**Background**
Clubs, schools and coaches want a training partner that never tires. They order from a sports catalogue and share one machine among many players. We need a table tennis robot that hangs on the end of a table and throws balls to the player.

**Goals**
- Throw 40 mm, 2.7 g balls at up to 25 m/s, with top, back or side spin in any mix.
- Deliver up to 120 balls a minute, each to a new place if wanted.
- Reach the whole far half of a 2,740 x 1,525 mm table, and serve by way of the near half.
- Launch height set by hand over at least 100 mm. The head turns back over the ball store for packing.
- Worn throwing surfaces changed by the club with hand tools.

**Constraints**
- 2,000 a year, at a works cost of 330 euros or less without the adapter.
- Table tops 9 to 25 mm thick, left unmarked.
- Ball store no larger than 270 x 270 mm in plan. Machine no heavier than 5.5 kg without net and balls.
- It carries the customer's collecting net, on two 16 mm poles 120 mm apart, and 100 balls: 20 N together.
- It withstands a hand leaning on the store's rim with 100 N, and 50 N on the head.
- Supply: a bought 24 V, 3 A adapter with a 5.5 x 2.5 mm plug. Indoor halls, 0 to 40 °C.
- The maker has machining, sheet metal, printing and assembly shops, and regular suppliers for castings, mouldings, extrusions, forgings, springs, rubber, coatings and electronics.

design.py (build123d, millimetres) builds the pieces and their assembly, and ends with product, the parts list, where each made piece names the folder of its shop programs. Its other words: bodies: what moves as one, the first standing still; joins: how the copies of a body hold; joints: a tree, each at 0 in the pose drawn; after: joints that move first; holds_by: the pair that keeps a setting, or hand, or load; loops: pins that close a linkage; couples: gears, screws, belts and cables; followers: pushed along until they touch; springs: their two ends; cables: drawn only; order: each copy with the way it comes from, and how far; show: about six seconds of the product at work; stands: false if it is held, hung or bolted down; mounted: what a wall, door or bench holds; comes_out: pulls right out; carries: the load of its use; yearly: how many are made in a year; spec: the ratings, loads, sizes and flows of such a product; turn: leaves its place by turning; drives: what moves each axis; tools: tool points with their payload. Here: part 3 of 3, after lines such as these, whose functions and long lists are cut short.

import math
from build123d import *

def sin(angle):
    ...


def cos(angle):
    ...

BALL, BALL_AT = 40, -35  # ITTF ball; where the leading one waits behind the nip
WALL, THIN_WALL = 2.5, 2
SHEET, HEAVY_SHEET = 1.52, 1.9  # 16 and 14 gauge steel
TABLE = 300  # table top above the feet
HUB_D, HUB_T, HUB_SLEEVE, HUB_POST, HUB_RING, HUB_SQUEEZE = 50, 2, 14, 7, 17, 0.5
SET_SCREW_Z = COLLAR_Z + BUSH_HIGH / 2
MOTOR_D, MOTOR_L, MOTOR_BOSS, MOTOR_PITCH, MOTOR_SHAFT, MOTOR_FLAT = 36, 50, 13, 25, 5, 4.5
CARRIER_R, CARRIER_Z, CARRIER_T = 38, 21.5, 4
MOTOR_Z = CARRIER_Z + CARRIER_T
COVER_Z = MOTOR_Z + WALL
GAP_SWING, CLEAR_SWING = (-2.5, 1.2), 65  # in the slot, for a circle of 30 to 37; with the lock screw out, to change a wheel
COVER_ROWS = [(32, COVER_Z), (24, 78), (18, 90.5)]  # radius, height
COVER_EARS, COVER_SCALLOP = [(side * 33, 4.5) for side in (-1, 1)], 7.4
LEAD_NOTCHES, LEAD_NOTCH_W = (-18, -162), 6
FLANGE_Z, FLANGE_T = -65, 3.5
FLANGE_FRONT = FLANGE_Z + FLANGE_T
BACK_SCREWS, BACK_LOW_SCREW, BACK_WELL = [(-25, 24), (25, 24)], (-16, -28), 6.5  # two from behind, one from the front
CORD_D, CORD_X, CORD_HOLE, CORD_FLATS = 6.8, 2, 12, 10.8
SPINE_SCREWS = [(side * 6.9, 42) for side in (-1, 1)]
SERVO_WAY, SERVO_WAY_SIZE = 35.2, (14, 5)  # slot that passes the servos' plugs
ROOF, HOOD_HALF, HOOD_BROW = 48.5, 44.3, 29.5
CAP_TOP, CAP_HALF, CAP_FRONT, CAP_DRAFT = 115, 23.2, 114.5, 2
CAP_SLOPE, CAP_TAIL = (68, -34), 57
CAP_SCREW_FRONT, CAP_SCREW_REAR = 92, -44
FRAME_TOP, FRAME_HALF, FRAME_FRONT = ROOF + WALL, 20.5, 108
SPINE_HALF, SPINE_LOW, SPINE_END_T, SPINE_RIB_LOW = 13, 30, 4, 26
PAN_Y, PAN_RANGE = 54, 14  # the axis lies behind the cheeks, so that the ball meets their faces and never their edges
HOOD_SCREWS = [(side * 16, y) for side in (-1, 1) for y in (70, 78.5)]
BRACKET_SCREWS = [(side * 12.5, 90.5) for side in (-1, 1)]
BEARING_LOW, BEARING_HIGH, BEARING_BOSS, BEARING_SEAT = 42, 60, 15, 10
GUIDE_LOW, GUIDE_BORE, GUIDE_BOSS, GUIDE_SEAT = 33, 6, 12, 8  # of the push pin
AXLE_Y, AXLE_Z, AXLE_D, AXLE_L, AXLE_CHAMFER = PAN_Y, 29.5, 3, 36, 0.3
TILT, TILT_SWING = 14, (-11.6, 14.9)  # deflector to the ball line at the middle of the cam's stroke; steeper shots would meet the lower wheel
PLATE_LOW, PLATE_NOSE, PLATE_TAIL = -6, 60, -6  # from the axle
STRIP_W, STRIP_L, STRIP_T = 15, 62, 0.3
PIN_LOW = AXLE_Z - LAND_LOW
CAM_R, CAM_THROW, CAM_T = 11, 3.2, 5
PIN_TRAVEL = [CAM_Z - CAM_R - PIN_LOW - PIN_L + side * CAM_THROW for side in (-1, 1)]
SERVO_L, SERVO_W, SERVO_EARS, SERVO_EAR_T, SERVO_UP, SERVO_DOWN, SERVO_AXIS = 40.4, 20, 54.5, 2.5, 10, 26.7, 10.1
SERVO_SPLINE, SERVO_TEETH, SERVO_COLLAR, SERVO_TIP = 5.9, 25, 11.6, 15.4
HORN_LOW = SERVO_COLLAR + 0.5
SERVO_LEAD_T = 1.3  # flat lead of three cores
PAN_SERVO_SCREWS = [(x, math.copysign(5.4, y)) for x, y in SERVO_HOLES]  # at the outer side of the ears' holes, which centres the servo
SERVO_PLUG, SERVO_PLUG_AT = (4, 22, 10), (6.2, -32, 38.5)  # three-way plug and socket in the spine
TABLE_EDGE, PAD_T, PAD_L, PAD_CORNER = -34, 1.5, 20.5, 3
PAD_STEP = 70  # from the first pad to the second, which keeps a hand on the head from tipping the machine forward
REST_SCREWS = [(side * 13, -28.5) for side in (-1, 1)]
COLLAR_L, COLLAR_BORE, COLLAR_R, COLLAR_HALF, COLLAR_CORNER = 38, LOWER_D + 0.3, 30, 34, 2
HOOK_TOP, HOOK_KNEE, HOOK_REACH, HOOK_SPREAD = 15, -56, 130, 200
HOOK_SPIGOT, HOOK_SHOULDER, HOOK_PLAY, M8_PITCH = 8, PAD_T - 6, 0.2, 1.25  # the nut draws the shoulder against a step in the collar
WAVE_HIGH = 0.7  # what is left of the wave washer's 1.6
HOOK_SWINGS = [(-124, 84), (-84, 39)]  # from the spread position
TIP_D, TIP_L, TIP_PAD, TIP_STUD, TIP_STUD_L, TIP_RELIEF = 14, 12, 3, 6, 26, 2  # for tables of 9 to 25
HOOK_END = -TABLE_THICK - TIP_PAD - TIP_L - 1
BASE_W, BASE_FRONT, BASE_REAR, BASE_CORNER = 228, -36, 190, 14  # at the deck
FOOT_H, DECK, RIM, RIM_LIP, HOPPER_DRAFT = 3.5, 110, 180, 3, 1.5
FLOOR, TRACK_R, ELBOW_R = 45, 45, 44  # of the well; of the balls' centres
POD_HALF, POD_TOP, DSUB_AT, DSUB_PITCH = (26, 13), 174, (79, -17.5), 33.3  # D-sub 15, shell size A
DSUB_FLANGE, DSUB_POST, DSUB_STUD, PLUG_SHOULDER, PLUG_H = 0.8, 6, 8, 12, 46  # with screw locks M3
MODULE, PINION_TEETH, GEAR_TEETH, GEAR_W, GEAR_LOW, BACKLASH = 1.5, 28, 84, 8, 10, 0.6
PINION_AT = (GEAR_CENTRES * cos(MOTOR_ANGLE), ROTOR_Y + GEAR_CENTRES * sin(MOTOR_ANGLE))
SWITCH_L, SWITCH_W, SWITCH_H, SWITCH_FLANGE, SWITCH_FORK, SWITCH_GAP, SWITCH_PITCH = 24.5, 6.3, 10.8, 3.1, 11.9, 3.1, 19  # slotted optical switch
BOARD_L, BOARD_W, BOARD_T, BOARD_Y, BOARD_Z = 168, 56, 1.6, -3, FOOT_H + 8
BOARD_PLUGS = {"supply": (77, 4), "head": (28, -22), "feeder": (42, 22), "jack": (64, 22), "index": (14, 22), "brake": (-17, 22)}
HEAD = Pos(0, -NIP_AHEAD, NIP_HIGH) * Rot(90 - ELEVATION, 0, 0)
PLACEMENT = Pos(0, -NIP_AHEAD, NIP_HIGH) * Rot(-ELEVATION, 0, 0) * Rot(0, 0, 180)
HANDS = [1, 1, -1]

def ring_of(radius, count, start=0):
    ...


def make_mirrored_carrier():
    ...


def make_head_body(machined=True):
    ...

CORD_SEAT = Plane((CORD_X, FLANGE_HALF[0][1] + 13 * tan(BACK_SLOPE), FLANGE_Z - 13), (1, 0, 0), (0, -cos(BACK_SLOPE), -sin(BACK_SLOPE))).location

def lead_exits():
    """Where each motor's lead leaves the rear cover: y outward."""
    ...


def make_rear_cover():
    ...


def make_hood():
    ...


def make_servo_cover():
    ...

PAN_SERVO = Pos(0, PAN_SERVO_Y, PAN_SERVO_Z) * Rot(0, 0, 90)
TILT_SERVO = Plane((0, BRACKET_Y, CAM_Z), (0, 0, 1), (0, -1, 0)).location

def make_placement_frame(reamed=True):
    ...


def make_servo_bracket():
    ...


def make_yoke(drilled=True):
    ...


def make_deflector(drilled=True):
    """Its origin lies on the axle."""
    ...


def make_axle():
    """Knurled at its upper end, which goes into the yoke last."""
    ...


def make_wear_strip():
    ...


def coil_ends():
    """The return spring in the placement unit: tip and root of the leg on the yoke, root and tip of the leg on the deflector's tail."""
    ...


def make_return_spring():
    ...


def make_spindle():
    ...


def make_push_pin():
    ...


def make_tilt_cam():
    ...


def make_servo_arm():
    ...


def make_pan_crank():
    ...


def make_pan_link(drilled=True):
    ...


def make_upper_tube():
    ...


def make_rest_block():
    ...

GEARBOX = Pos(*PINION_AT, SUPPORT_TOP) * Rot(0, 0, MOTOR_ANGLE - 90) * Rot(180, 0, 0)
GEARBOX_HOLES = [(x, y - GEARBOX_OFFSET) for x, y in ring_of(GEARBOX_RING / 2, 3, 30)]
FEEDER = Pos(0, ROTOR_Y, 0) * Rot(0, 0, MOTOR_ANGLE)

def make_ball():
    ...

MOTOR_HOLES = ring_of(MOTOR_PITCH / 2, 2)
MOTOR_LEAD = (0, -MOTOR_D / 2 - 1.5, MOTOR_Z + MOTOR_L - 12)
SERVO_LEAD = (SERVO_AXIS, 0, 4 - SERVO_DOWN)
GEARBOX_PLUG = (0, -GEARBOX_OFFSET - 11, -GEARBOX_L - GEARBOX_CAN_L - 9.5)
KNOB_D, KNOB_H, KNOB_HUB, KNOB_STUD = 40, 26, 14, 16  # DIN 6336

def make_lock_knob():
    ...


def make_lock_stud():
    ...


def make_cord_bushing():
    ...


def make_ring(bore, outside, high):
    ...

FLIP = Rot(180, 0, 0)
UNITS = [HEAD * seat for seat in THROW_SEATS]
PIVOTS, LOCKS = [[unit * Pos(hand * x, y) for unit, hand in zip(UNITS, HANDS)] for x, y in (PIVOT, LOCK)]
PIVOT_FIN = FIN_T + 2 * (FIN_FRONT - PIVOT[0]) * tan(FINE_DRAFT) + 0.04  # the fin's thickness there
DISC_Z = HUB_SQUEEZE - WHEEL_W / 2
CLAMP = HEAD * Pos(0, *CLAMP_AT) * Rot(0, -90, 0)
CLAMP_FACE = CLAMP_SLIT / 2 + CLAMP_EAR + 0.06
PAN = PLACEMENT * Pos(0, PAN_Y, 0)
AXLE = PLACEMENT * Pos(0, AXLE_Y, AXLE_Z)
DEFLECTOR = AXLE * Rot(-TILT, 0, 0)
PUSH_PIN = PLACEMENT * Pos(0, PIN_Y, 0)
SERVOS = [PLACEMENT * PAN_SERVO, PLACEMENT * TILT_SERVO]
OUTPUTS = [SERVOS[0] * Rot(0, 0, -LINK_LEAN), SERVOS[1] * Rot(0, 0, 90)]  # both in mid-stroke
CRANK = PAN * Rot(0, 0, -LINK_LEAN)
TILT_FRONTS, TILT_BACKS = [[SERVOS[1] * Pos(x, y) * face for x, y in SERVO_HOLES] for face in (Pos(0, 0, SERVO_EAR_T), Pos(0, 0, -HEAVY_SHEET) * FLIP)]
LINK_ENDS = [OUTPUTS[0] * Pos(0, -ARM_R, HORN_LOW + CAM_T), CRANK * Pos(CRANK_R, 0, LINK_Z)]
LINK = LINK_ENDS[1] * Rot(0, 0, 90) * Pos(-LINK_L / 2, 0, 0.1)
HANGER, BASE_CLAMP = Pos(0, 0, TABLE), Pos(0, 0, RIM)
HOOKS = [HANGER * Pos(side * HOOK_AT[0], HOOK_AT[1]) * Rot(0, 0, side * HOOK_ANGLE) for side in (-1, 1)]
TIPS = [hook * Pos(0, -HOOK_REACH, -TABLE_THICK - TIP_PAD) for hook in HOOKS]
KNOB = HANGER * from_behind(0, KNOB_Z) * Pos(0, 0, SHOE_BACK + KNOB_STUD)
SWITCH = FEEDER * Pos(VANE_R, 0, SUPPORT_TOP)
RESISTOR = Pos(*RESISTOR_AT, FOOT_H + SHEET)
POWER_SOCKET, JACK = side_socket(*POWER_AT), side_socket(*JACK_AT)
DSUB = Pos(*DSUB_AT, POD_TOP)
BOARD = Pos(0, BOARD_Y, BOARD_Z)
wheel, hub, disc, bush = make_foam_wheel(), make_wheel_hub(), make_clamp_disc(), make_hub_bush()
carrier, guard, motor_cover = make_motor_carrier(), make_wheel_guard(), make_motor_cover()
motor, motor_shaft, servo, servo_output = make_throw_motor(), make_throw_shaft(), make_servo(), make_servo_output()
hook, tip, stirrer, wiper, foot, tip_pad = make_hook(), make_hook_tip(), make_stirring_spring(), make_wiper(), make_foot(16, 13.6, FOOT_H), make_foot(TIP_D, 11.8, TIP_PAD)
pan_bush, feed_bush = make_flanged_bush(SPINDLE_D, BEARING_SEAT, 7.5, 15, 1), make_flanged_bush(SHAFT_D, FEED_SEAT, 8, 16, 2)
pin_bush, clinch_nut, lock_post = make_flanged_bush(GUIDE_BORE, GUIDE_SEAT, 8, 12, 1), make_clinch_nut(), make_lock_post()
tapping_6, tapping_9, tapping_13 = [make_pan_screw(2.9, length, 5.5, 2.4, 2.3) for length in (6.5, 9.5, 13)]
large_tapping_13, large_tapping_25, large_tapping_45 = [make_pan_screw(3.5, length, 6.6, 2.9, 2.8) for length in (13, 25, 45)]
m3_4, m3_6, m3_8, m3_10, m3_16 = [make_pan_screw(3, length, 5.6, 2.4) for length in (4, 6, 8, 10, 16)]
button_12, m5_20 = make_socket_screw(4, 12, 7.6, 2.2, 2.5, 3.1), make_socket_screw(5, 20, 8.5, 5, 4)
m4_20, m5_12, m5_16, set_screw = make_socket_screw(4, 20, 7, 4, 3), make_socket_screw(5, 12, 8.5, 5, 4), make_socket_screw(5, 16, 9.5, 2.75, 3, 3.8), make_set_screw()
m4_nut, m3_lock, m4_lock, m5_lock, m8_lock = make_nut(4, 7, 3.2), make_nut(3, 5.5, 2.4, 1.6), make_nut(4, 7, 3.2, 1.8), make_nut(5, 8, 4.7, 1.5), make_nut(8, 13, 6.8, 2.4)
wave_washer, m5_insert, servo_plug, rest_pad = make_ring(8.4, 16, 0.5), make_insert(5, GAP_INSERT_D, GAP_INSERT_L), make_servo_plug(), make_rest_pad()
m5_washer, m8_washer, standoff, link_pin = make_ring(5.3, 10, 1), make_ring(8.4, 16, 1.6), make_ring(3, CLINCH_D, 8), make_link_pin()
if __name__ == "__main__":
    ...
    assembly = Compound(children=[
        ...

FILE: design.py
        *[place * Pos(0, 0, PAD_T + WAVE_HIGH) * m8_washer for place in HOOKS],  # Hook washer
        *[place * Pos(0, 0, PAD_T + WAVE_HIGH + 1.6) * m8_lock for place in HOOKS],  # Hook nut
        *[place * tip for place in TIPS],  # Hook tip
        *[place * FLIP * tip_pad for place in TIPS],  # Tip pad
        HANGER * make_rest_block(),  # Rest block-1
        *[HANGER * Pos(0, y, 0) * rest_pad for y in (0, -PAD_STEP)],  # Rest pad
        *[HANGER * Pos(x, y, PAD_T - COLLAR_L) * FLIP * large_tapping_45 for x, y in REST_SCREWS],  # Rest block screw
        KNOB * make_lock_knob(),  # Lock knob-1
        KNOB * make_lock_stud(),  # Lock stud-1
        Pos() * make_upper_tube(),  # Upper tube-1
        HEAD * make_head_body(),  # Head body-1
        CLAMP * Pos(0, 0, CLAMP_FACE) * make_ring(4.3, 9, 0.8),  # Clamp washer-1
        CLAMP * Pos(0, 0, CLAMP_FACE + 0.8) * m4_20,  # Clamp screw-1
        CLAMP * FLIP * Pos(0, 0, CLAMP_FACE) * m4_lock,  # Clamp nut-1
        HEAD * make_rear_cover(),  # Rear cover-1
        *[HEAD * place * tapping_13 for place in (*[Pos(x, y, FLANGE_Z - WALL) * FLIP for x, y in BACK_SCREWS], Pos(*BACK_LOW_SCREW, FLANGE_FRONT))],  # Rear cover screw
        HEAD * CORD_SEAT * make_cord_bushing(),  # Cord bushing-1
        HEAD * Pos(0, 0, BALL_AT) * make_ball(),  # Ball-1
        *[unit * carrier for unit in UNITS[:2]],  # Motor carrier
        UNITS[2] * make_mirrored_carrier(),  # Mirrored carrier-1
        *[place * Pos(0, 0, MOTOR_Z) * m5_washer for place in PIVOTS],  # Pivot washer
        *[place * Pos(0, 0, MOTOR_Z + 1) * m5_16 for place in PIVOTS],  # Pivot screw
        *[place * Pos(0, 0, CARRIER_Z - PIVOT_FIN) * FLIP * m5_lock for place in PIVOTS],  # Pivot nut
        *[place * Pos(0, 0, MOTOR_Z) * m5_washer for place in LOCKS],  # Gap washer
        *[place * Pos(0, 0, MOTOR_Z + 1) * m5_12 for place in LOCKS],  # Gap screw
        *[place * Pos(0, 0, CARRIER_Z) * m5_insert for place in LOCKS],  # Gap insert
        *[unit * motor for unit in UNITS],  # Throw motor
        *[unit * motor_shaft for unit in UNITS],  # Throw motor shaft
        *[unit * Pos(x, y, CARRIER_Z) * FLIP * m3_8 for unit in UNITS for x, y in MOTOR_HOLES],  # Throw motor screw, thread lock
        *[unit * wheel for unit in UNITS],  # Foam wheel
        *[unit * hub for unit in UNITS],  # Wheel hub
        *[unit * bush for unit in UNITS],  # Hub bush
        *[unit * Pos(0, 0, DISC_Z) * FLIP * disc for unit in UNITS],  # Clamp disc
        *[unit * Pos(x, y, DISC_Z - WALL) * FLIP * tapping_13 for unit in UNITS for x, y in ring_of(HUB_RING, 3)],  # Wheel screw
        *[unit * Pos(0, MOTOR_FLAT - MOTOR_SHAFT / 2 + 6, SET_SCREW_Z) * Rot(-90, 0, 0) * set_screw for unit in UNITS],  # Set screw, thread lock
        *[unit * guard for unit in UNITS],  # Wheel guard
        *[unit * motor_cover for unit in UNITS],  # Motor cover
        *[unit * Pos(x, y, COVER_Z + WALL) * tapping_13 for unit in UNITS for x, y in COVER_EARS],  # Motor cover screw
        PLACEMENT * make_placement_frame(),  # Placement frame-1
        *[HEAD * Pos(x, y, FLANGE_Z) * FLIP * button_12 for x, y in SPINE_SCREWS],  # Frame screw, thread lock
        *[HEAD * Pos(x, y, FLANGE_FRONT + SPINE_END_T) * Rot(0, 0, 30) * m4_nut for x, y in SPINE_SCREWS],  # Frame nut
        PLACEMENT * make_hood(),  # Hood-1
        *[PLACEMENT * Pos(x, y, ROOF - WALL) * FLIP * tapping_9 for x, y in HOOD_SCREWS],  # Hood screw
        PLACEMENT * make_servo_bracket(),  # Servo bracket-1
        *[PLACEMENT * Pos(x, y, ROOF - WALL) * FLIP * m3_10 for x, y in BRACKET_SCREWS],  # Bracket screw, nylon patch
        *[PLACEMENT * Pos(x, y, FRAME_TOP + HEAVY_SHEET) * clinch_nut for x, y in BRACKET_SCREWS],  # Bracket nut
        PLACEMENT * Pos(0, CAP_SCREW_FRONT, CAP_TOP - THIN_WALL - HEAVY_SHEET) * FLIP * clinch_nut,  # Cover top nut-1
        SERVOS[0] * servo,  # Servo-1
        SERVOS[1] * servo,  # Tilt servo-1
        OUTPUTS[0] * servo_output,  # Servo output-1
        OUTPUTS[1] * servo_output,  # Tilt servo output-1
        *[SERVOS[0] * Pos(x, y, SERVO_EAR_T) * tapping_9 for x, y in PAN_SERVO_SCREWS],  # Pan servo screw
        *[place * m3_10 for place in TILT_FRONTS[:2] + TILT_BACKS[2:]],  # Tilt servo screw
        *[place * Rot(0, 0, 30) * m3_lock for place in TILT_BACKS[:2] + TILT_FRONTS[2:]],  # Tilt servo nut
        *[PLACEMENT * Pos(side * SERVO_PLUG_AT[0], *SERVO_PLUG_AT[1:]) * servo_plug for side in (1, -1)],  # Servo plug
        OUTPUTS[0] * make_servo_arm(),  # Servo arm-1
        OUTPUTS[1] * make_tilt_cam(),  # Tilt cam-1
        *[place * Pos(0, 0, HORN_LOW + CAM_T) * m3_6 for place in SERVOS],  # Horn screw, thread lock
        LINK * make_pan_link(),  # Pan link-1
        *[place * Pos(0, 0, SHEET + 0.2) * link_pin for place in LINK_ENDS],  # Link pin
        *[PAN * place * pan_bush for place in (Pos(0, 0, BEARING_HIGH), Pos(0, 0, BEARING_LOW) * FLIP)],  # Pan bush
        PAN * make_spindle(),  # Spindle-1
        CRANK * make_pan_crank(),  # Pan crank-1
        *[PUSH_PIN * place * pin_bush for place in (Pos(0, 0, BEARING_HIGH), Pos(0, 0, GUIDE_LOW) * FLIP)],  # Pin bush
        PUSH_PIN * Pos(0, 0, PIN_LOW) * make_push_pin(),  # Push pin-1
        PLACEMENT * make_yoke(),  # Yoke-1
        AXLE * Pos(-AXLE_L / 2, 0, 0) * Rot(0, 90, 0) * make_axle(),  # Axle-1
        DEFLECTOR * make_deflector(),  # Deflector-1
        DEFLECTOR * Pos(0, PLATE_NOSE - 2 - STRIP_L / 2, PLATE_LOW - STRIP_T) * make_wear_strip(),  # Wear strip-1
        PLACEMENT * make_return_spring(),  # Return spring-1
        PLACEMENT * make_servo_cover(),  # Servo cover-1
        PLACEMENT * Pos(0, CAP_SCREW_FRONT, CAP_TOP) * m3_6,  # Cover top screw-1
        PLACEMENT * Pos(0, CAP_SCREW_REAR, CAP_TAIL) * tapping_9,  # Cover tail screw-1
    ])


def at(frame, x=0, y=0, z=0):
    return [round(v, 3) for v in (frame * Pos(x, y, z)).position]


def way(frame, x=0, y=0, z=1):
    return [round(v, 5) for v in ((frame * Pos(x, y, z)).position - frame.position).normalized()]


def copies(name, count, unit=0):
    """The copies of a piece, or those of them that belong to one throwing unit."""
    return [f"{name}-{unit * count + k + 1}" for k in range(count)]


def put(names, direction=None, travel=30):
    step = {"put": [names] if isinstance(names, str) else names}
    return {**step, "from": list(direction), "travel": travel} if direction else step


def made(name, material, finish, **more):
    return {name: {"folder": name.lower().replace(" ", "_"), "material": material, "finish": finish, **more}}


def bought(article, *names, **more):
    return {name: {"bought": article, **more} for name in names}


def thread(male, d, pitch, start, end):
    return {"male": male, "d": d, "pitch": pitch, "from": list(start), "to": list(end)}


def hinge(name, on, frame, z=0, **more):
    return {"name": name, "type": "hinge", "on": on, "moves": name, "at": at(frame, z=z), "axis": way(frame), **more}


def run(body, frame, *points, start=None, end=None):
    """A cable's points on one body; it leaves the first along start and reaches the last along end."""
    ways = [Vector(after) - Vector(before) for before, after in zip([points[0], *points], [*points[1:], points[-1]])]
    ways = [start or ways[0], *ways[1:-1], end or ways[-1]]
    return [[body, at(frame, *point), way(frame, *heading)] for point, heading in zip(points, ways)]


def cable(d, *runs):
    return {"d": d, "finish": "black rubber", "through": [point for points in runs for point in points]}


def board_plug(name, x=0):
    return run("base", BOARD * Pos(*BOARD_PLUGS[name]), (x, 0, BOARD_T + 1), (x, 0, 14))


def base_lead(d, plug, loop, frame, *points, x=0):
    """From a plug on the board through a service loop, which lets the cover plate come 80 out of the base, to its part."""
    start, end = board_plug(plug, x), run("base", frame, *points)
    return cable(d, start, run("base", Pos(), start[-1][1], *loop, end[0][1])[1:-1], end)


def motor_lead(k):
    """From the head cable's end round the tube, out of the rear cover, past the pivot and up the motor to its socket; the cover goes on over it."""
    side = -1 if k == 1 else 1
    inside = [(8, -28.5, -70), (16.5, -28.5, -67.5)] if k == 0 else [(side * x, y, z) for x, y, z in ((8, -25, -70), (18, -18, -70), (24, -6, -69.5), (27, 8, -69), (34, 17.5, -67.5))]
    exit_way = way(lead_exits()[k], 0, 1, 0)
    hand, notch = HANDS[k], LEAD_NOTCHES[1]
    outside = [(-63, -32.5, 32), (-56.5, -27.5, 35), (-51, -21, 33.5)] if k == 0 else [(-67.5, -18, 21), (-64.5, -13, 28.5), (-56.5, -11, 32)]
    climb = [(22 * cos(notch + turn), 22 * sin(notch + turn), z) for turn, z in ((5, 35), (18, 48), (40, 60))]
    loop = [*outside, *[(r * cos(notch), r * sin(notch), z) for r, z in ((43, 28.2), (35, 28.2), (27, 28.6))], *climb, (MOTOR_LEAD[0] - 3, MOTOR_LEAD[1] - 1, MOTOR_LEAD[2])]
    return cable(3, run("head", HEAD, SPLICE, *inside, at(lead_exits()[k], z=FLANGE_Z - 2), end=exit_way), run(f"{SIDES[k]} gap", UNITS[k], *[(hand * x, y, z) for x, y, z in loop]))


def servo_lead(side, *points, end):
    """From the head cable's end round the tube, through the flange, and through its plug along the spine."""
    inside = [(side * 24.5 * cos(angle), 24.5 * sin(angle), -74) for angle in (-65, -30, 5, 40)]
    x, y, z = SERVO_PLUG_AT
    return cable(SERVO_LEAD_T, run("head", HEAD, SPLICE, *inside, (side * 9, 29, -74), (side * 3.5, SERVO_WAY, -68), (side * 3.5, SERVO_WAY, -57), end=(0, 0, 1)),
                 run("head", PLACEMENT, *[(side * x, y + along * SERVO_PLUG[1] / 2, z) for along in (-1, 0, 1)]), run("head", PLACEMENT, *points, end=end))


SPLICE = at(CORD_SEAT, z=-10)  # the head cable's jacket ends here, and its cores go on unbroken as five leads
LOCK_OUT = 360 * 20  # a lock screw is out of its insert and its slot
SIDES = ["lower", "left", "right"]
CARRIERS = ["Motor carrier-1", "Motor carrier-2", "Mirrored carrier-1"]
ABOVE, BELOW, RIGHT, LEFT = (0, 0, 1), (0, 0, -1), (1, 0, 0), (-1, 0, 0)
FORWARD, REARWARD, OVER, UNDER = way(HEAD), way(HEAD, z=-1), way(PLACEMENT), way(PLACEMENT, z=-1)
BLACK, STEEL, ANODISED = "black plastic", "zinc steel", "black anodised"
THROW_MOTOR = "brushless motor 3650, 24 V 25 W, 6000 rpm, 0.04 N m"  # ordered with a shaft of 5 x 40 that has a flat
SERVO = "hobby servo standard 60 g, digital, 180 deg, 2 N m"  # with metal gears
FAST_SERVO = "hobby servo standard 60 g, digital, 180 deg, 1.5 N m, 450 deg/s"  # likewise
FEED_MOTOR = "gear motor 37 mm, 24 V, 100 rpm, 0.35 N m, encoder"
KNOB_NAME = "star knob 40, M8x16 stud, DIN 6336"
POWER_NAME, JACK_NAME = "DC power socket for a 5.5 x 2.5 barrel plug, M12x1 neck, 24 V 5 A", "audio jack socket 3.5 mm, stereo, panel"


def unit_steps(k):
    """Builds a wheel, then a throwing unit round it."""
    n, out, back = k + 1, way(UNITS[k]), way(UNITS[k], z=-1)
    wheel = [put(f"Hub bush-{n}"), put(f"Wheel hub-{n}", back),  # these two leave the mould as one
             put(f"Foam wheel-{n}", back), put(f"Clamp disc-{n}", back), put(copies("Wheel screw", 3, k), back)]
    return {"group": f"{SIDES[k]} unit", "steps": [
        put(CARRIERS[k]), put([f"Throw motor-{n}", f"Throw motor shaft-{n}"], out, 45), put(copies("Throw motor screw, thread lock", 2, k), back),
        {"group": f"{SIDES[k]} wheel", "steps": wheel}, put(f"@{SIDES[k]} wheel", back, 45), put(f"Set screw, thread lock-{n}", way(UNITS[k], 0, 1, 0), 10)]}


def unit_mounting(k):
    n, out = k + 1, way(UNITS[k])
    return [put(f"Gap insert-{n}", out, 10), put(f"@{SIDES[k]} unit", way(UNITS[k], 0, 1, 0), 70), put([f"Pivot washer-{n}", f"Gap washer-{n}"], out, 5),
            put([f"Pivot screw-{n}", f"Gap screw-{n}"], out, 20), put(f"Pivot nut-{n}", way(UNITS[k], z=-1), 10)]

def unit_closing(k):
    """Once its motor is plugged in."""
    out = way(UNITS[k])
    return [put(f"Wheel guard-{k + 1}", out, 100), put(f"Motor cover-{k + 1}", out, 60), put(copies("Motor cover screw", 2, k), out, 15)]


product = {
    "name": "Three-wheel table tennis robot",
    "yearly": 2000,
    "pieces": {
        **made("Base lower body", "ABS", BLACK), **made("Base upper body", "ABS", BLACK),
        **made("Cover plate", "steel DC01", "black paint"), **made("Motor support", "steel DC01", STEEL),
        **made("Power board", "FR4", "green plastic"),
        **made("Feed pinion", "PA6", "white plastic"), **made("Feed gear", "acetal (POM)", "white plastic"),
        **made("Feed shaft", "free-cutting steel 11SMnPb30", "blackened steel"), **made("Feed rotor", "acetal (POM)", BLACK),
        **made("Stirring spring", "spring steel", "steel", flexible=True),
        **made("Lower tube", "aluminium 6063-T6", ANODISED), **made("Upper tube", "aluminium 6063-T6", ANODISED),
        **made("Hook collar", "aluminium 6063-T6", ANODISED), **made("Base clamp", "aluminium 6061-T6", ANODISED), **made("Lock shoe", "aluminium 6061-T6", "aluminium"),
        **made("Hook", "steel C45", "black paint", threads=[
            thread(True, HOOK_SPIGOT, M8_PITCH, (0, 0, HOOK_TOP), (0, 0, 0)), thread(False, TIP_STUD, 1, (0, -HOOK_REACH, HOOK_END), (0, -HOOK_REACH, HOOK_END - TIP_STUD_L - 2))]),
        **made("Hook tip", "free-cutting steel 11SMnPb30", "blackened steel", threads=[thread(True, TIP_STUD, 1, (0, 0, -TIP_L - TIP_RELIEF), (0, 0, -TIP_L - TIP_STUD_L))]),
        **made("Wiper", "rubber", "black rubber"),
        **made("Rest block", "ABS", BLACK), **made("Rest pad", "rubber", "black rubber"),
        **made("Head body", "PA6-GF30", BLACK), **made("Rear cover", "ABS", BLACK),
        **made("Motor carrier", "PA6-GF30", BLACK), **made("Mirrored carrier", "PA6-GF30", BLACK),
        **made("Wheel guard", "ABS", BLACK), **made("Motor cover", "ABS", BLACK),
        **made("Foam wheel", "foam", "#726e6b plastic"), **made("Wheel hub", "PA6-GF30", BLACK),
        **made("Clamp disc", "PA6-GF30", BLACK), **made("Hub bush", "brass C360", "brass"),
        **made("Placement frame", "PA6-GF30", BLACK), **made("Hood", "ABS", BLACK), **made("Servo cover", "ABS", BLACK),
        **made("Servo bracket", "steel DC01", STEEL), **made("Pan link", "steel DC01", STEEL),
        **made("Servo arm", "acetal (POM)", "white plastic"), **made("Pan crank", "acetal (POM)", "white plastic"),
        **made("Tilt cam", "PA6", "white plastic"), **made("Spindle", "brass C360", "brass"), **made("Push pin", "brass C260", "brass"),
        **made("Yoke", "PA6-GF30", BLACK), **made("Deflector", "PA6-GF30", BLACK), **made("Axle", "stainless steel 303", "steel"),
        **made("Wear strip", "spring steel", "white paint"), **made("Return spring", "spring steel", "steel"),
        **bought(THROW_MOTOR, "Throw motor", finish="steel", material="steel", grams=186, threads=[thread(False, 3, 0.5, (x, y, MOTOR_Z), (x, y, MOTOR_Z + 6)) for x, y in MOTOR_HOLES]),
        **bought(THROW_MOTOR, "Throw motor shaft", finish="steel", material="steel", grams=14),
        **bought(SERVO, "Servo", finish=BLACK, material="ABS", grams=59),
        **bought(SERVO, "Servo output", finish="brass", material="brass", grams=1, threads=[thread(False, 3, 0.5, (0, 0, SERVO_TIP), (0, 0, SERVO_TIP - 5))]),
        **bought(FAST_SERVO, "Tilt servo", finish=BLACK, material="ABS", grams=59),
        **bought(FAST_SERVO, "Tilt servo output", finish="brass", material="brass", grams=1, threads=[thread(False, 3, 0.5, (0, 0, SERVO_TIP), (0, 0, SERVO_TIP - 5))]),
        **bought(FEED_MOTOR, "Feed motor", finish="steel", material="steel", grams=170, threads=[thread(False, 3, 0.5, (x, y, 0), (x, y, -3)) for x, y in GEARBOX_HOLES]),
        **bought(FEED_MOTOR, "Feed motor shaft", finish="steel", material="steel", grams=7),
        **bought("flanged sintered bush 8 x 12 x 8, flange 16 x 2", "Feed bush", finish="bronze", material="sintered bronze", grams=4.48),
        **bought("flanged plain bush 8 x 10 x 7.5, flange 15, plastic", "Pan bush", finish="dark grey plastic", material="PA6", grams=0.45),
        **bought("flanged plain bush 6 x 8 x 8, flange 12, plastic", "Pin bush", finish="dark grey plastic", material="PA6", grams=0.35),
        **bought(KNOB_NAME, "Lock knob", finish=BLACK, material="PA6", grams=16.5),
        **bought(KNOB_NAME, "Lock stud", finish=STEEL, material="steel", grams=12.3, threads=[thread(True, 8, M8_PITCH, (0, 0, 0), (0, 0, -KNOB_STUD))]),
        **bought("slotted optical switch, gap 3.1, flange with holes 19 apart, with leads", "Index switch", finish=BLACK, material="PC", grams=1.2),
        **bought("wirewound resistor 15 ohm 25 W, aluminium case", "Brake resistor", finish="aluminium", material="aluminium", grams=14),
        **bought("screw lock for a D-sub socket, M3 inside and outside, hexagon 5.5 x 6, stud 8", "Lock post", finish="nickel", material="brass", grams=1.5,
                 threads=[thread(True, 3, 0.5, (0, 0, -0.75), (0, 0, -DSUB_STUD)), thread(False, 3, 0.5, (0, 0, DSUB_POST), (0, 0, 1.5))]),
        **bought("strain relief bushing, hole 12 x 10.8, round cord 6.8", "Cord bushing", finish=BLACK, material="PA6", grams=1.39),
        **bought(POWER_NAME, "Power socket", finish=BLACK, material="PA6", grams=4, threads=[thread(True, 12, 1, (0, 0, 0), (0, 0, -10))]),
        **bought("thin panel nut M12x1, hexagon 14, 2 thick, brass", "Power socket nut", finish="nickel", material="brass", grams=0.9, threads=[thread(False, 12, 1, (0, 0, 0), (0, 0, 2))]),
        **bought(JACK_NAME, "Control jack", finish=BLACK, material="PA6", grams=2, threads=[thread(True, 6, 0.75, (0, 0, 0), (0, 0, 4.5))]),
        **bought("thin panel nut M6x0.75, hexagon 8, 2 thick, brass", "Control jack nut", finish="nickel", material="brass", grams=0.45, threads=[thread(False, 6, 0.75, (0, 0, 0), (0, 0, 2))]),
        **bought("D-sub 15 socket, panel, solder cups, 5 A", "Head socket", finish="nickel", material="steel", grams=8),
        **bought("D-sub 15 plug with hood for screw locks, 5 A", "Head plug", finish=BLACK, material="ABS", grams=24),
        **bought("table tennis ball 40 mm", "Ball", finish="white plastic", material="ABS", grams=2.7, prop=True),
        **bought("servo plug and socket, three-way, keyed, 3 A", "Servo plug", finish=BLACK, material="PA6", grams=1),
        **bought("grooved pin 2.5 x 6, round head, steel, ISO 8746", "Link pin", finish="steel", material="steel", grams=0.335),
        **bought("CLINCH M3", "Cover top nut", "Bracket nut", "Resistor nut"), **bought("STANDOFF M3x8", "Standoff"), **bought("FOOT 16x3.5", "Foot"), **bought("FOOT 14x3", "Tip pad"),
        **bought("TAPPING 2.9x6.5", "Index switch screw"), **bought("TAPPING 3.5x25", "Base clamp screw"),
        **bought("TAPPING 2.9x9.5", "Pan servo screw", "Hood screw", "Cover tail screw", finish="blackened steel"),
        **bought("TAPPING 2.9x13", "Wheel screw", "Rear cover screw", "Motor cover screw", finish="blackened steel"),
        **bought("TAPPING 3.5x13", "Base screw", "Plate screw", "Support screw"), **bought("TAPPING 3.5x45", "Rest block screw"),
        **bought("ISO7045 M3x4", "Feed motor screw, thread lock"),  # the gearbox takes screws 3 deep at most
        **bought("ISO7045 M3x6", "Board screw", "Resistor screw", "Horn screw, thread lock", "Cover top screw", finish="blackened steel"),
        **bought("ISO7045 M3x8", "Throw motor screw, thread lock", finish="blackened steel"),
        **bought("ISO7045 M3x10", "Tilt servo screw", "Bracket screw, nylon patch", finish="blackened steel"), **bought("ISO7045 M3x16", "Plug screw"),
        **bought("INSERT M5x5", "Gap insert"),
        **bought("ISO4762 M5x20", "Ear screw, thread lock", finish="blackened steel"), **bought("ISO7380 M4x12", "Frame screw, thread lock", "Shaft screw, thread lock"),
        **bought("ISO4762 M4x20", "Clamp screw", finish="blackened steel"),
        **bought("ISO4762 M5x12", "Gap screw", finish="blackened steel"), **bought("ISO7380 M5x16", "Pivot screw", finish="blackened steel"),
        **bought("ISO4026 M4x6", "Set screw, thread lock"),
        **bought("ISO4032 M4", "Frame nut"), **bought("ISO10511 M3", "Tilt servo nut", "Lock post nut"),
        **bought("ISO7040 M8", "Hook nut"), **bought("DIN137 M8", "Hook spring washer"),
        **bought("ISO10511 M4", "Clamp nut", finish="blackened steel"), **bought("ISO7040 M5", "Pivot nut", finish="blackened steel"),
        **bought("ISO7089 M4", "Clamp washer", finish="blackened steel"), **bought("ISO7089 M5", "Gap washer", "Pivot washer", finish="blackened steel"), **bought("ISO7089 M8", "Hook washer"),
    },
    "bodies": {
        "base": ["Base lower body-1"],
        "feed rotor": ["Feed shaft-1", "Feed gear-1", "Feed rotor-1", *copies("Shaft screw, thread lock", 2), *copies("Stirring spring", 3)],
        "feed pinion": ["Feed motor shaft-1", "Feed pinion-1"],
        **{f"{side} hook": [f"Hook-{n}", f"Hook washer-{n}", f"Hook nut-{n}"] for n, side in enumerate(SIDES[1:], 1)},
        **{f"{side} tip": [f"Hook tip-{n}", f"Tip pad-{n}"] for n, side in enumerate(SIDES[1:], 1)},
        "knob": ["Lock knob-1", "Lock stud-1"],
        "head": ["Upper tube-1", "Head body-1", "Clamp washer-1", "Clamp screw-1", "Clamp nut-1", "Rear cover-1", *copies("Rear cover screw", 3), "Cord bushing-1", "Ball-1",
                 *[copy for name in ("Pivot screw", "Pivot washer", "Pivot nut", "Gap insert") for copy in copies(name, 3)],
                 "Placement frame-1", *copies("Frame screw, thread lock", 2), *copies("Frame nut", 2), "Hood-1", *copies("Hood screw", 4),
                 "Servo bracket-1", *copies("Bracket screw, nylon patch", 2), *copies("Bracket nut", 2), "Cover top nut-1", *copies("Tilt servo nut", 4), *copies("Servo plug", 2),
                 "Servo-1", "Tilt servo-1", *copies("Pan servo screw", 4), *copies("Tilt servo screw", 4), *copies("Pan bush", 2), *copies("Pin bush", 2), "Servo cover-1", "Cover top screw-1", "Cover tail screw-1"],
        **{f"{side} lock": [f"Gap screw-{n}", f"Gap washer-{n}"] for n, side in enumerate(SIDES, 1)},  # the washer is loose on its screw
        **{f"{side} gap": [CARRIERS[k], f"Throw motor-{k + 1}", *copies("Throw motor screw, thread lock", 2, k), f"Wheel guard-{k + 1}", f"Motor cover-{k + 1}", *copies("Motor cover screw", 2, k)]
           for k, side in enumerate(SIDES)},
        **{f"{side} wheel": [*[f"{name}-{k + 1}" for name in ("Throw motor shaft", "Foam wheel", "Wheel hub", "Hub bush", "Clamp disc", "Set screw, thread lock")], *copies("Wheel screw", 3, k)]
           for k, side in enumerate(SIDES)},
        "pan": ["Yoke-1", "Spindle-1", "Pan crank-1", "Link pin-2", "Axle-1", "Return spring-1"],
        "servo arm": ["Servo output-1", "Servo arm-1", "Horn screw, thread lock-1", "Link pin-1"],
        "link": ["Pan link-1"],
        "tilt": ["Tilt servo output-1", "Tilt cam-1", "Horn screw, thread lock-2"],
        "push pin": ["Push pin-1"],
        "deflector": ["Deflector-1", "Wear strip-1"],
    },
    "joins": [
        *[[copy, "Base lower body-1", "press"] for copy in copies("Feed bush", 2)],
        *[[copy, "Cover plate-1", "press"] for copy in copies("Standoff", 6) + copies("Resistor nut", 2)],  # clinched
        *[[copy, "Servo bracket-1", "press"] for copy in ("Cover top nut-1", *copies("Bracket nut", 2))],  # clinched
        *[[copy, "Base upper body-1", "snap"] for copy in copies("Wiper", 2)],
        ["Base clamp-1", "Lower tube-1", "clamp"], ["Hook collar-1", "Lower tube-1", "clamp"],
        *[[copy, "Head body-1", "press"] for copy in copies("Gap insert", 3)],  # melted in
        *[[copy, "Cover plate-1", "glue"] for copy in copies("Foot", 4)], *[[f"Tip pad-{n}", f"Hook tip-{n}", "glue"] for n in (1, 2)],
        *[[copy, "Feed rotor-1", "clamp"] for copy in copies("Stirring spring", 3)],  # their end coils are sprung over the pegs
        ["Feed pinion-1", "Feed motor shaft-1", "press"], *[[copy, "Rest block-1", "glue"] for copy in copies("Rest pad", 2)],
        ["Head body-1", "Upper tube-1", "clamp"], ["Cord bushing-1", "Rear cover-1", "snap"],
        *[[f"Wheel hub-{n}", f"Hub bush-{n}", "overmould"] for n in (1, 2, 3)],
        *[[copy, "Placement frame-1", "press"] for copy in copies("Pan bush", 2) + copies("Pin bush", 2)],
        ["Spindle-1", "Yoke-1", "press"], ["Pan crank-1", "Spindle-1", "press"], ["Axle-1", "Yoke-1", "press"], ["Wear strip-1", "Deflector-1", "glue"],
        ["Link pin-1", "Servo arm-1", "press"], ["Link pin-2", "Pan crank-1", "press"],
    ],
    "joints": [
        hinge("feed rotor", "base", FEEDER, FLOOR), hinge("feed pinion", "base", Pos(*PINION_AT), GEAR_LOW),
        *[hinge(f"{SIDES[n]} hook", "base", HOOKS[n - 1], range=HOOK_SWINGS[n - 1], holds_by=[f"Hook spring washer-{n}", f"Hook washer-{n}"]) for n in (1, 2)],
        *[{**hinge(f"{side} tip", f"{side} hook", tip), "type": "screw", "pitch": 1, "range": [0, 360 * TIP_STUD_L], "comes_out": True} for side, tip in zip(SIDES[1:], TIPS)],
        {**hinge("knob", "base", KNOB), "type": "screw", "pitch": M8_PITCH, "range": [0, 360 * KNOB_STUD / M8_PITCH], "comes_out": True},
        {**hinge("head", "base", HANGER), "type": "turn-slide", "range": {"slide": [-BALL, 2 * BALL], "turn": [-20, 180]}, "comes_out": True,
         "after": {"knob": 180}, "holds_by": ["Lock shoe-1", "Upper tube-1"]},
        *[{**hinge(f"{side} lock", "head", LOCKS[k], CARRIER_Z), "type": "screw", "pitch": 0.8, "range": [0, LOCK_OUT], "comes_out": True} for k, side in enumerate(SIDES)],
        hinge("lower gap", "head", PIVOTS[0], CARRIER_Z, range=list(GAP_SWING), after={"lower lock": 180}, holds_by=["Gap washer-1", CARRIERS[0]]),
        *[hinge(f"{SIDES[k]} gap", "head", PIVOTS[k], CARRIER_Z, range=sorted(HANDS[k] * angle for angle in (GAP_SWING[0], CLEAR_SWING)),
                after={f"{SIDES[k]} lock": LOCK_OUT}, holds_by=[f"Gap washer-{k + 1}", CARRIERS[k]]) for k in (1, 2)],  # half a turn frees the slot; the screw comes out only for the whole swing
        *[hinge(f"{side} wheel", f"{side} gap", UNITS[k]) for k, side in enumerate(SIDES)],
        hinge("pan", "head", PAN, BEARING_LOW, range=[-PAN_RANGE, PAN_RANGE]),
        hinge("servo arm", "head", SERVOS[0], SERVO_COLLAR), hinge("link", "servo arm", LINK_ENDS[0]),
        hinge("tilt", "head", SERVOS[1], SERVO_COLLAR, range=[-90, 90]),
        {**hinge("push pin", "head", PUSH_PIN, GUIDE_LOW), "type": "slide", "range": PIN_TRAVEL},
        hinge("deflector", "pan", AXLE * Rot(0, -90, 0), range=list(TILT_SWING)),
    ],
    "loops": [{"between": ["link", "pan"], "at": at(LINK_ENDS[1]), "axis": OVER}],
    "couples": [{"follows": "feed pinion", "drive": "feed rotor", "ratio": -GEAR_TEETH / PINION_TEETH, "between": ["Feed pinion-1", "Feed gear-1"]}],
    "followers": [{"joint": "push pin", "between": ["Push pin-1", "Tilt cam-1"], "toward": 1}, {"joint": "deflector", "between": ["Deflector-1", "Push pin-1"], "toward": -1}],
    "springs": [{"copy": "Return spring-1", "from": ["pan", at(PLACEMENT, *coil_ends()[0])], "to": ["deflector", at(PLACEMENT, *coil_ends()[3])]}],
    "drives": [
        {"joint": "feed rotor", "by": ["Feed motor-1", "Feed motor shaft-1"], "rated": 1, "peak": 1.6, "speed": 200},  # the peak is set by the bridge's current limit: 35 N on a jammed ball
        *[{"joint": f"{side} wheel", "by": [f"Throw motor-{n}", f"Throw motor shaft-{n}"], "rated": 0.04, "peak": 0.1, "speed": 36000} for n, side in enumerate(SIDES, 1)],
        {"joint": "pan", "by": ["Servo-1", "Servo output-1"], "rated": 1, "peak": 3.1, "speed": 165},  # the servo's, through arm, link and crank
        {"joint": "tilt", "by": ["Tilt servo-1", "Tilt servo output-1"], "rated": 0.43, "peak": 1.29, "speed": 450},
    ],
    "tools": [{"on": "Deflector-1", "at": at(DEFLECTOR, 0, PLATE_NOSE - 10, PLATE_LOW), "payload_kg": 0.0027}],
    # 24 V, 3 A: outside adapter, power socket, 5 A fuse, reverse diode and shunt on the power board. Above 2.8 A a comparator holds the throw drivers back, so
    #   wheels that speed up together share the adapter's 67 W; play takes about 40 W.
    #   Three brushless drivers (2 A lasting, 3 A peak) feed the throw motors through the head cable, three phases each; a bridge (0.53 A) feeds the feed motor.
    #   Above 26.5 V a chopper puts the energy of slowing wheels into the brake resistor (1.8 A).
    # 6 V, 5 A: step-down converter on the board. It feeds both servos (2.3 A each at stall) through the head cable, and the control box through a current limiter and its jack.
    # 3.3 V, 0.5 A: regulator on the board. It feeds the controller with its radio, which gives the servos' pulses, the feed motor's encoder and the index switch.
    # No holding brakes, fans or stop button: play is stopped from the tablet, fob or control box.
    "cables": [
        base_lead(3, "supply", [(72, 1, 35), (63, 1, 38), (48, 0, 37), (39, 0, 41), (36, 0, 49), (40, 0, 57), (49, 1, 60)], POWER_SOCKET, (0, 0, -30), (0, 0, -18)),
        base_lead(2.5, "jack", [(58, 16, 35), (45, 12, 38), (39, 11, 48), (46, 12, 59), (70, 16, 60)], JACK, (0, 0, -28), (0, 0, -15)),
        base_lead(3, "feeder", [(37, 21, 38), (31, 20, 56), (38, 15, 72), (58, 5, 76), (84, -2, 77), (96, 6, 83), (92, 20, 88)], GEARBOX * Pos(GEARBOX_PLUG), (0, -10, 3), (0, -2, 3)),
        base_lead(6, "head", [(22, -25, 39), (8, -25, 47), (-8, -25, 56), (-14, -27, 70), (-8, -29, 86), (9, -27, 94), (32, -24, 86), (56, -20, 78), (73, -18, 86)],
                  Pos(*DSUB_AT), (0, 0, 103), (0, 0, POD_TOP - 8)),
        base_lead(2.5, "index", [(14, 11, 35), (15, -5, 35), (4, -14, 35), (-7, -5, 35), (-3, 20, 37), (8, 36, 35), (15, 48, 34)], SWITCH, (0, -18, 3), (0, -SWITCH_W / 2, 1.5)),
        base_lead(1.6, "brake", [(-28, 17, 34), (-60, 12, 30), (-82, 18, 20)], RESISTOR, (0, -32, 7.4), (0, -23, 7.4), x=-1.25),
        base_lead(1.6, "brake", [(-26, 21, 36), (-60, 30, 32), (-74, 60, 26), (-74, 91, 20), (-80, 100, 15)], RESISTOR, (0, 31, 7.4), (0, 23, 7.4), x=1.25),
        cable(CORD_D, run("base", DSUB, *[(x, y, PLUG_H + z) for x, y, z in ((0, 0, 0), (0, 3, 28), (2, 28, 44), (4, 56, 30), (2, 66, -4), (-21, 77, -17), (-44, 82, 1), (-51, 66, 60))], start=ABOVE),
              run("head", Pos(0, 0, TABLE), (18, 41, 20), (14, 31, 58), (26, 12, 82), (23, -20, 98), (6, -46, 117)),
              run("head", HEAD * CORD_SEAT, (0, 0, 8), (0, 0, -10))),
        *[motor_lead(k) for k in range(3)],
        servo_lead(1, (6.4, -16.6, 43), (7.5, -16.3, 49), (11, -13.5, 54), (14, -6, 54.5), (14, 36, 54.5), (11.5, 42.2, 54.5), (6, 44, 54.5), (1, 43.2, 52.8), (0, 42, 47.5), (0, 42, 41.5), (0, 37.8, 37.3),
                   at(PAN_SERVO, *SERVO_LEAD), end=(0, -1, 0)),
        servo_lead(-1, (-6.4, -16.6, 43), (-7.5, -16.3, 49), (-11, -13.5, 54), (-14, -6, 56), (-15, 40, 58), (-17, 62, 62), (-19, 83, 70), (-16, 102, 92), (-8, 105, 107), at(TILT_SERVO, *SERVO_LEAD), end=BELOW),
    ],
    "order": [
        put("Base lower body-1"), put("Feed bush-1", ABOVE, 45), put("Feed bush-2", BELOW),
        {"group": "feed drive", "steps": [
            put("Motor support-1"), put("Index switch-1", ABOVE, 15), put(copies("Index switch screw", 2), ABOVE, 10),
            put(["Feed motor-1", "Feed motor shaft-1"], ABOVE), put(copies("Feed motor screw, thread lock", 3), BELOW), put("Feed pinion-1", BELOW)]},
        put("@feed drive", BELOW, 100), put(copies("Support screw", 3), BELOW, 45),
        {"group": "feed shaft", "steps": [put("Feed shaft-1"), put("Feed gear-1", BELOW), put("Shaft screw, thread lock-2", BELOW)]},
        put("@feed shaft", BELOW, 100), put("Feed rotor-1", ABOVE, 60), put("Shaft screw, thread lock-1", ABOVE), put(copies("Stirring spring", 3), ABOVE),
        put("Power socket-1", way(POWER_SOCKET)), put("Power socket nut-1", way(POWER_SOCKET, z=-1), 20),
        put("Control jack-1", way(JACK, z=-1), 10), put("Control jack nut-1", way(JACK), 10),
        {"group": "hopper", "steps": [
            put("Base upper body-1"), put(copies("Wiper", 2), BELOW, 10), put("Head socket-1", ABOVE, 55), put(copies("Lock post nut", 2), BELOW, 70), put(copies("Lock post", 2), ABOVE, 50)]},
        put("@hopper", ABOVE, 90), put(copies("Base screw", 4), ABOVE, 85),
        {"group": "electronics", "steps": [
            put("Cover plate-1"), put(copies("Standoff", 6) + copies("Resistor nut", 2), BELOW, 10), put(copies("Foot", 4), BELOW, 10),
            put("Brake resistor-1", ABOVE), put(copies("Resistor screw", 2), ABOVE), put("Power board-1", ABOVE), put(copies("Board screw", 6), ABOVE)]},
        put("@electronics", BELOW), put(copies("Plate screw", 4), BELOW),
        put("Base clamp-1", ABOVE), put(copies("Base clamp screw", 2), ABOVE), put("Lower tube-1", ABOVE, 90), put("Ear screw, thread lock-1", way(KNOB), 25), put("Lock shoe-1", way(KNOB), 10),
        {"group": "hanger", "steps": [
            put("Hook collar-1"), put(copies("Hook", 2), BELOW, 55), put(copies("Hook spring washer", 2), ABOVE), put(copies("Hook washer", 2), ABOVE), put(copies("Hook nut", 2), ABOVE),
            put(copies("Hook tip", 2), ABOVE), put(copies("Tip pad", 2), ABOVE, 5), put("Rest block-1", ABOVE), put(copies("Rest block screw", 2), BELOW, 50), put(copies("Rest pad", 2), BELOW, 5)]},
        put("@hanger", ABOVE, 140), put(["Ear screw, thread lock-2", "Ear screw, thread lock-3"], way(KNOB), 25), put(["Lock knob-1", "Lock stud-1"], way(KNOB), 20),
        {"group": "head", "steps": [
            {"group": "placement unit", "steps": [
                put("Placement frame-1"), put(["Pan bush-1", "Pin bush-1"], OVER, 10), put(["Pan bush-2", "Pin bush-2"], UNDER, 10), put("Hood-1", UNDER), put(copies("Hood screw", 4), UNDER),
                {"group": "yoke", "steps": [
                    put("Yoke-1"), put("Spindle-1", UNDER, 40), put("Return spring-1", UNDER, 70), put("Deflector-1", UNDER, 70), put("Wear strip-1", way(DEFLECTOR, z=-1), 5),
                    put("Axle-1", way(PLACEMENT, 1, 0, 0), 50)]},
                {"group": "tilt drive", "steps": [
                    put("Servo bracket-1"), put("Cover top nut-1", UNDER, 5), put(copies("Bracket nut", 2), OVER, 5), put(["Tilt servo-1", "Tilt servo output-1"], way(SERVOS[1]), 35),
                    put(copies("Tilt servo screw", 2), way(SERVOS[1]), 15), put(copies("Tilt servo nut", 2), way(SERVOS[1], z=-1), 25),
                    put(copies("Tilt servo screw", 2, 1), way(SERVOS[1], z=-1), 25), put(copies("Tilt servo nut", 2, 1), way(SERVOS[1]), 15),
                    put("Tilt cam-1", way(SERVOS[1]), 10), put("Horn screw, thread lock-2", way(SERVOS[1]), 10)]},
                put("@tilt drive", OVER), put(copies("Bracket screw, nylon patch", 2), UNDER), put("Push pin-1", UNDER, 60), put("@yoke", UNDER, 80), put("Pan crank-1", OVER, 8),
                put(["Servo-1", "Servo output-1"], OVER, 40), put(copies("Pan servo screw", 4), OVER, 20), put("Servo arm-1", OVER, 10), put("Horn screw, thread lock-1", OVER, 10),
                put("Pan link-1", OVER, 5), put(copies("Link pin", 2), OVER, 8)]},
            put("Head body-1"), put("@placement unit", OVER, 90), put(copies("Frame screw, thread lock", 2), REARWARD, 15), {**put(copies("Frame nut", 2)), "path": [[6 * v for v in FORWARD], [40 * v for v in OVER]]},
            {"group": "rear cover", "steps": [put("Rear cover-1"), put("Cord bushing-1", way(HEAD * CORD_SEAT), 15)]},
            put("@rear cover", REARWARD, 10), put(copies("Rear cover screw", 2), REARWARD, 40), put("Rear cover screw-3", FORWARD, 45),
            put(copies("Servo plug", 2), OVER, 25), put("Servo cover-1", OVER, 70), put(["Cover top screw-1", "Cover tail screw-1"], OVER, 15),
            put("Upper tube-1", REARWARD, 60), put("Clamp nut-1", FORWARD), put("Clamp washer-1", way(CLAMP), 5), put("Clamp screw-1", way(CLAMP), 20), put("Ball-1", FORWARD, 25),
            *[step for k in range(3) for step in (unit_steps(k), *unit_mounting(k))], *[step for k in (1, 2, 0) for step in unit_closing(k)]]},
        put("@head", ABOVE, 180), put("Head plug-1", ABOVE, 45), put(copies("Plug screw", 2), ABOVE, 30),
    ],
    "show": [
        {"move": {"lower wheel": 720, "left wheel": 720, "right wheel": -720, "feed rotor": 72, "pan": PAN_RANGE, "tilt": 90}, "seconds": 2},
        {"move": {"lower wheel": 1440, "left wheel": 1440, "right wheel": -1440, "feed rotor": 144, "pan": -PAN_RANGE, "tilt": -90}, "seconds": 2},
        {"move": {"lower wheel": 2160, "left wheel": 2160, "right wheel": -2160, "feed rotor": 216, "pan": 0, "tilt": 0}, "seconds": 2},
    ],
    "stands": False,  # it hangs on the table's end; its feet are for storage
    "mounted": [*copies("Rest pad", 2), *copies("Tip pad", 2)],
    "carries": [{"on": ["Base upper body-1"], "newtons": 20}],  # the net with its frame, and 100 balls
    "spec": {
        "grams": 4340,
        "volts": 24, "watts": 72, "rpm": 6000, "celsius": [0, 40],
        "loads": [
            {"on": "Base upper body-1", "newtons": 100, "way": list(BELOW), "at": [0, BASE_REAR + 2, RIM]},  # a hand on the hopper's rim
            {"on": "Servo cover-1", "newtons": 50, "way": list(BELOW), "at": at(PLACEMENT, 0, CAP_SCREW_FRONT - 10, CAP_TOP)},  # a hand on the head
            {"on": "Motor cover-2", "newtons": 50, "way": [0, 1, 0], "at": at(UNITS[1], z=COVER_ROWS[-1][1])},  # a knock
            {"on": "Wear strip-1", "newtons": 80, "way": way(DEFLECTOR), "at": at(DEFLECTOR, 0, 16, PLATE_LOW)},  # a ball at 25 m/s
            {"joint": "feed rotor", "newton_metres": 1.6},  # a jam
        ],
    },
}
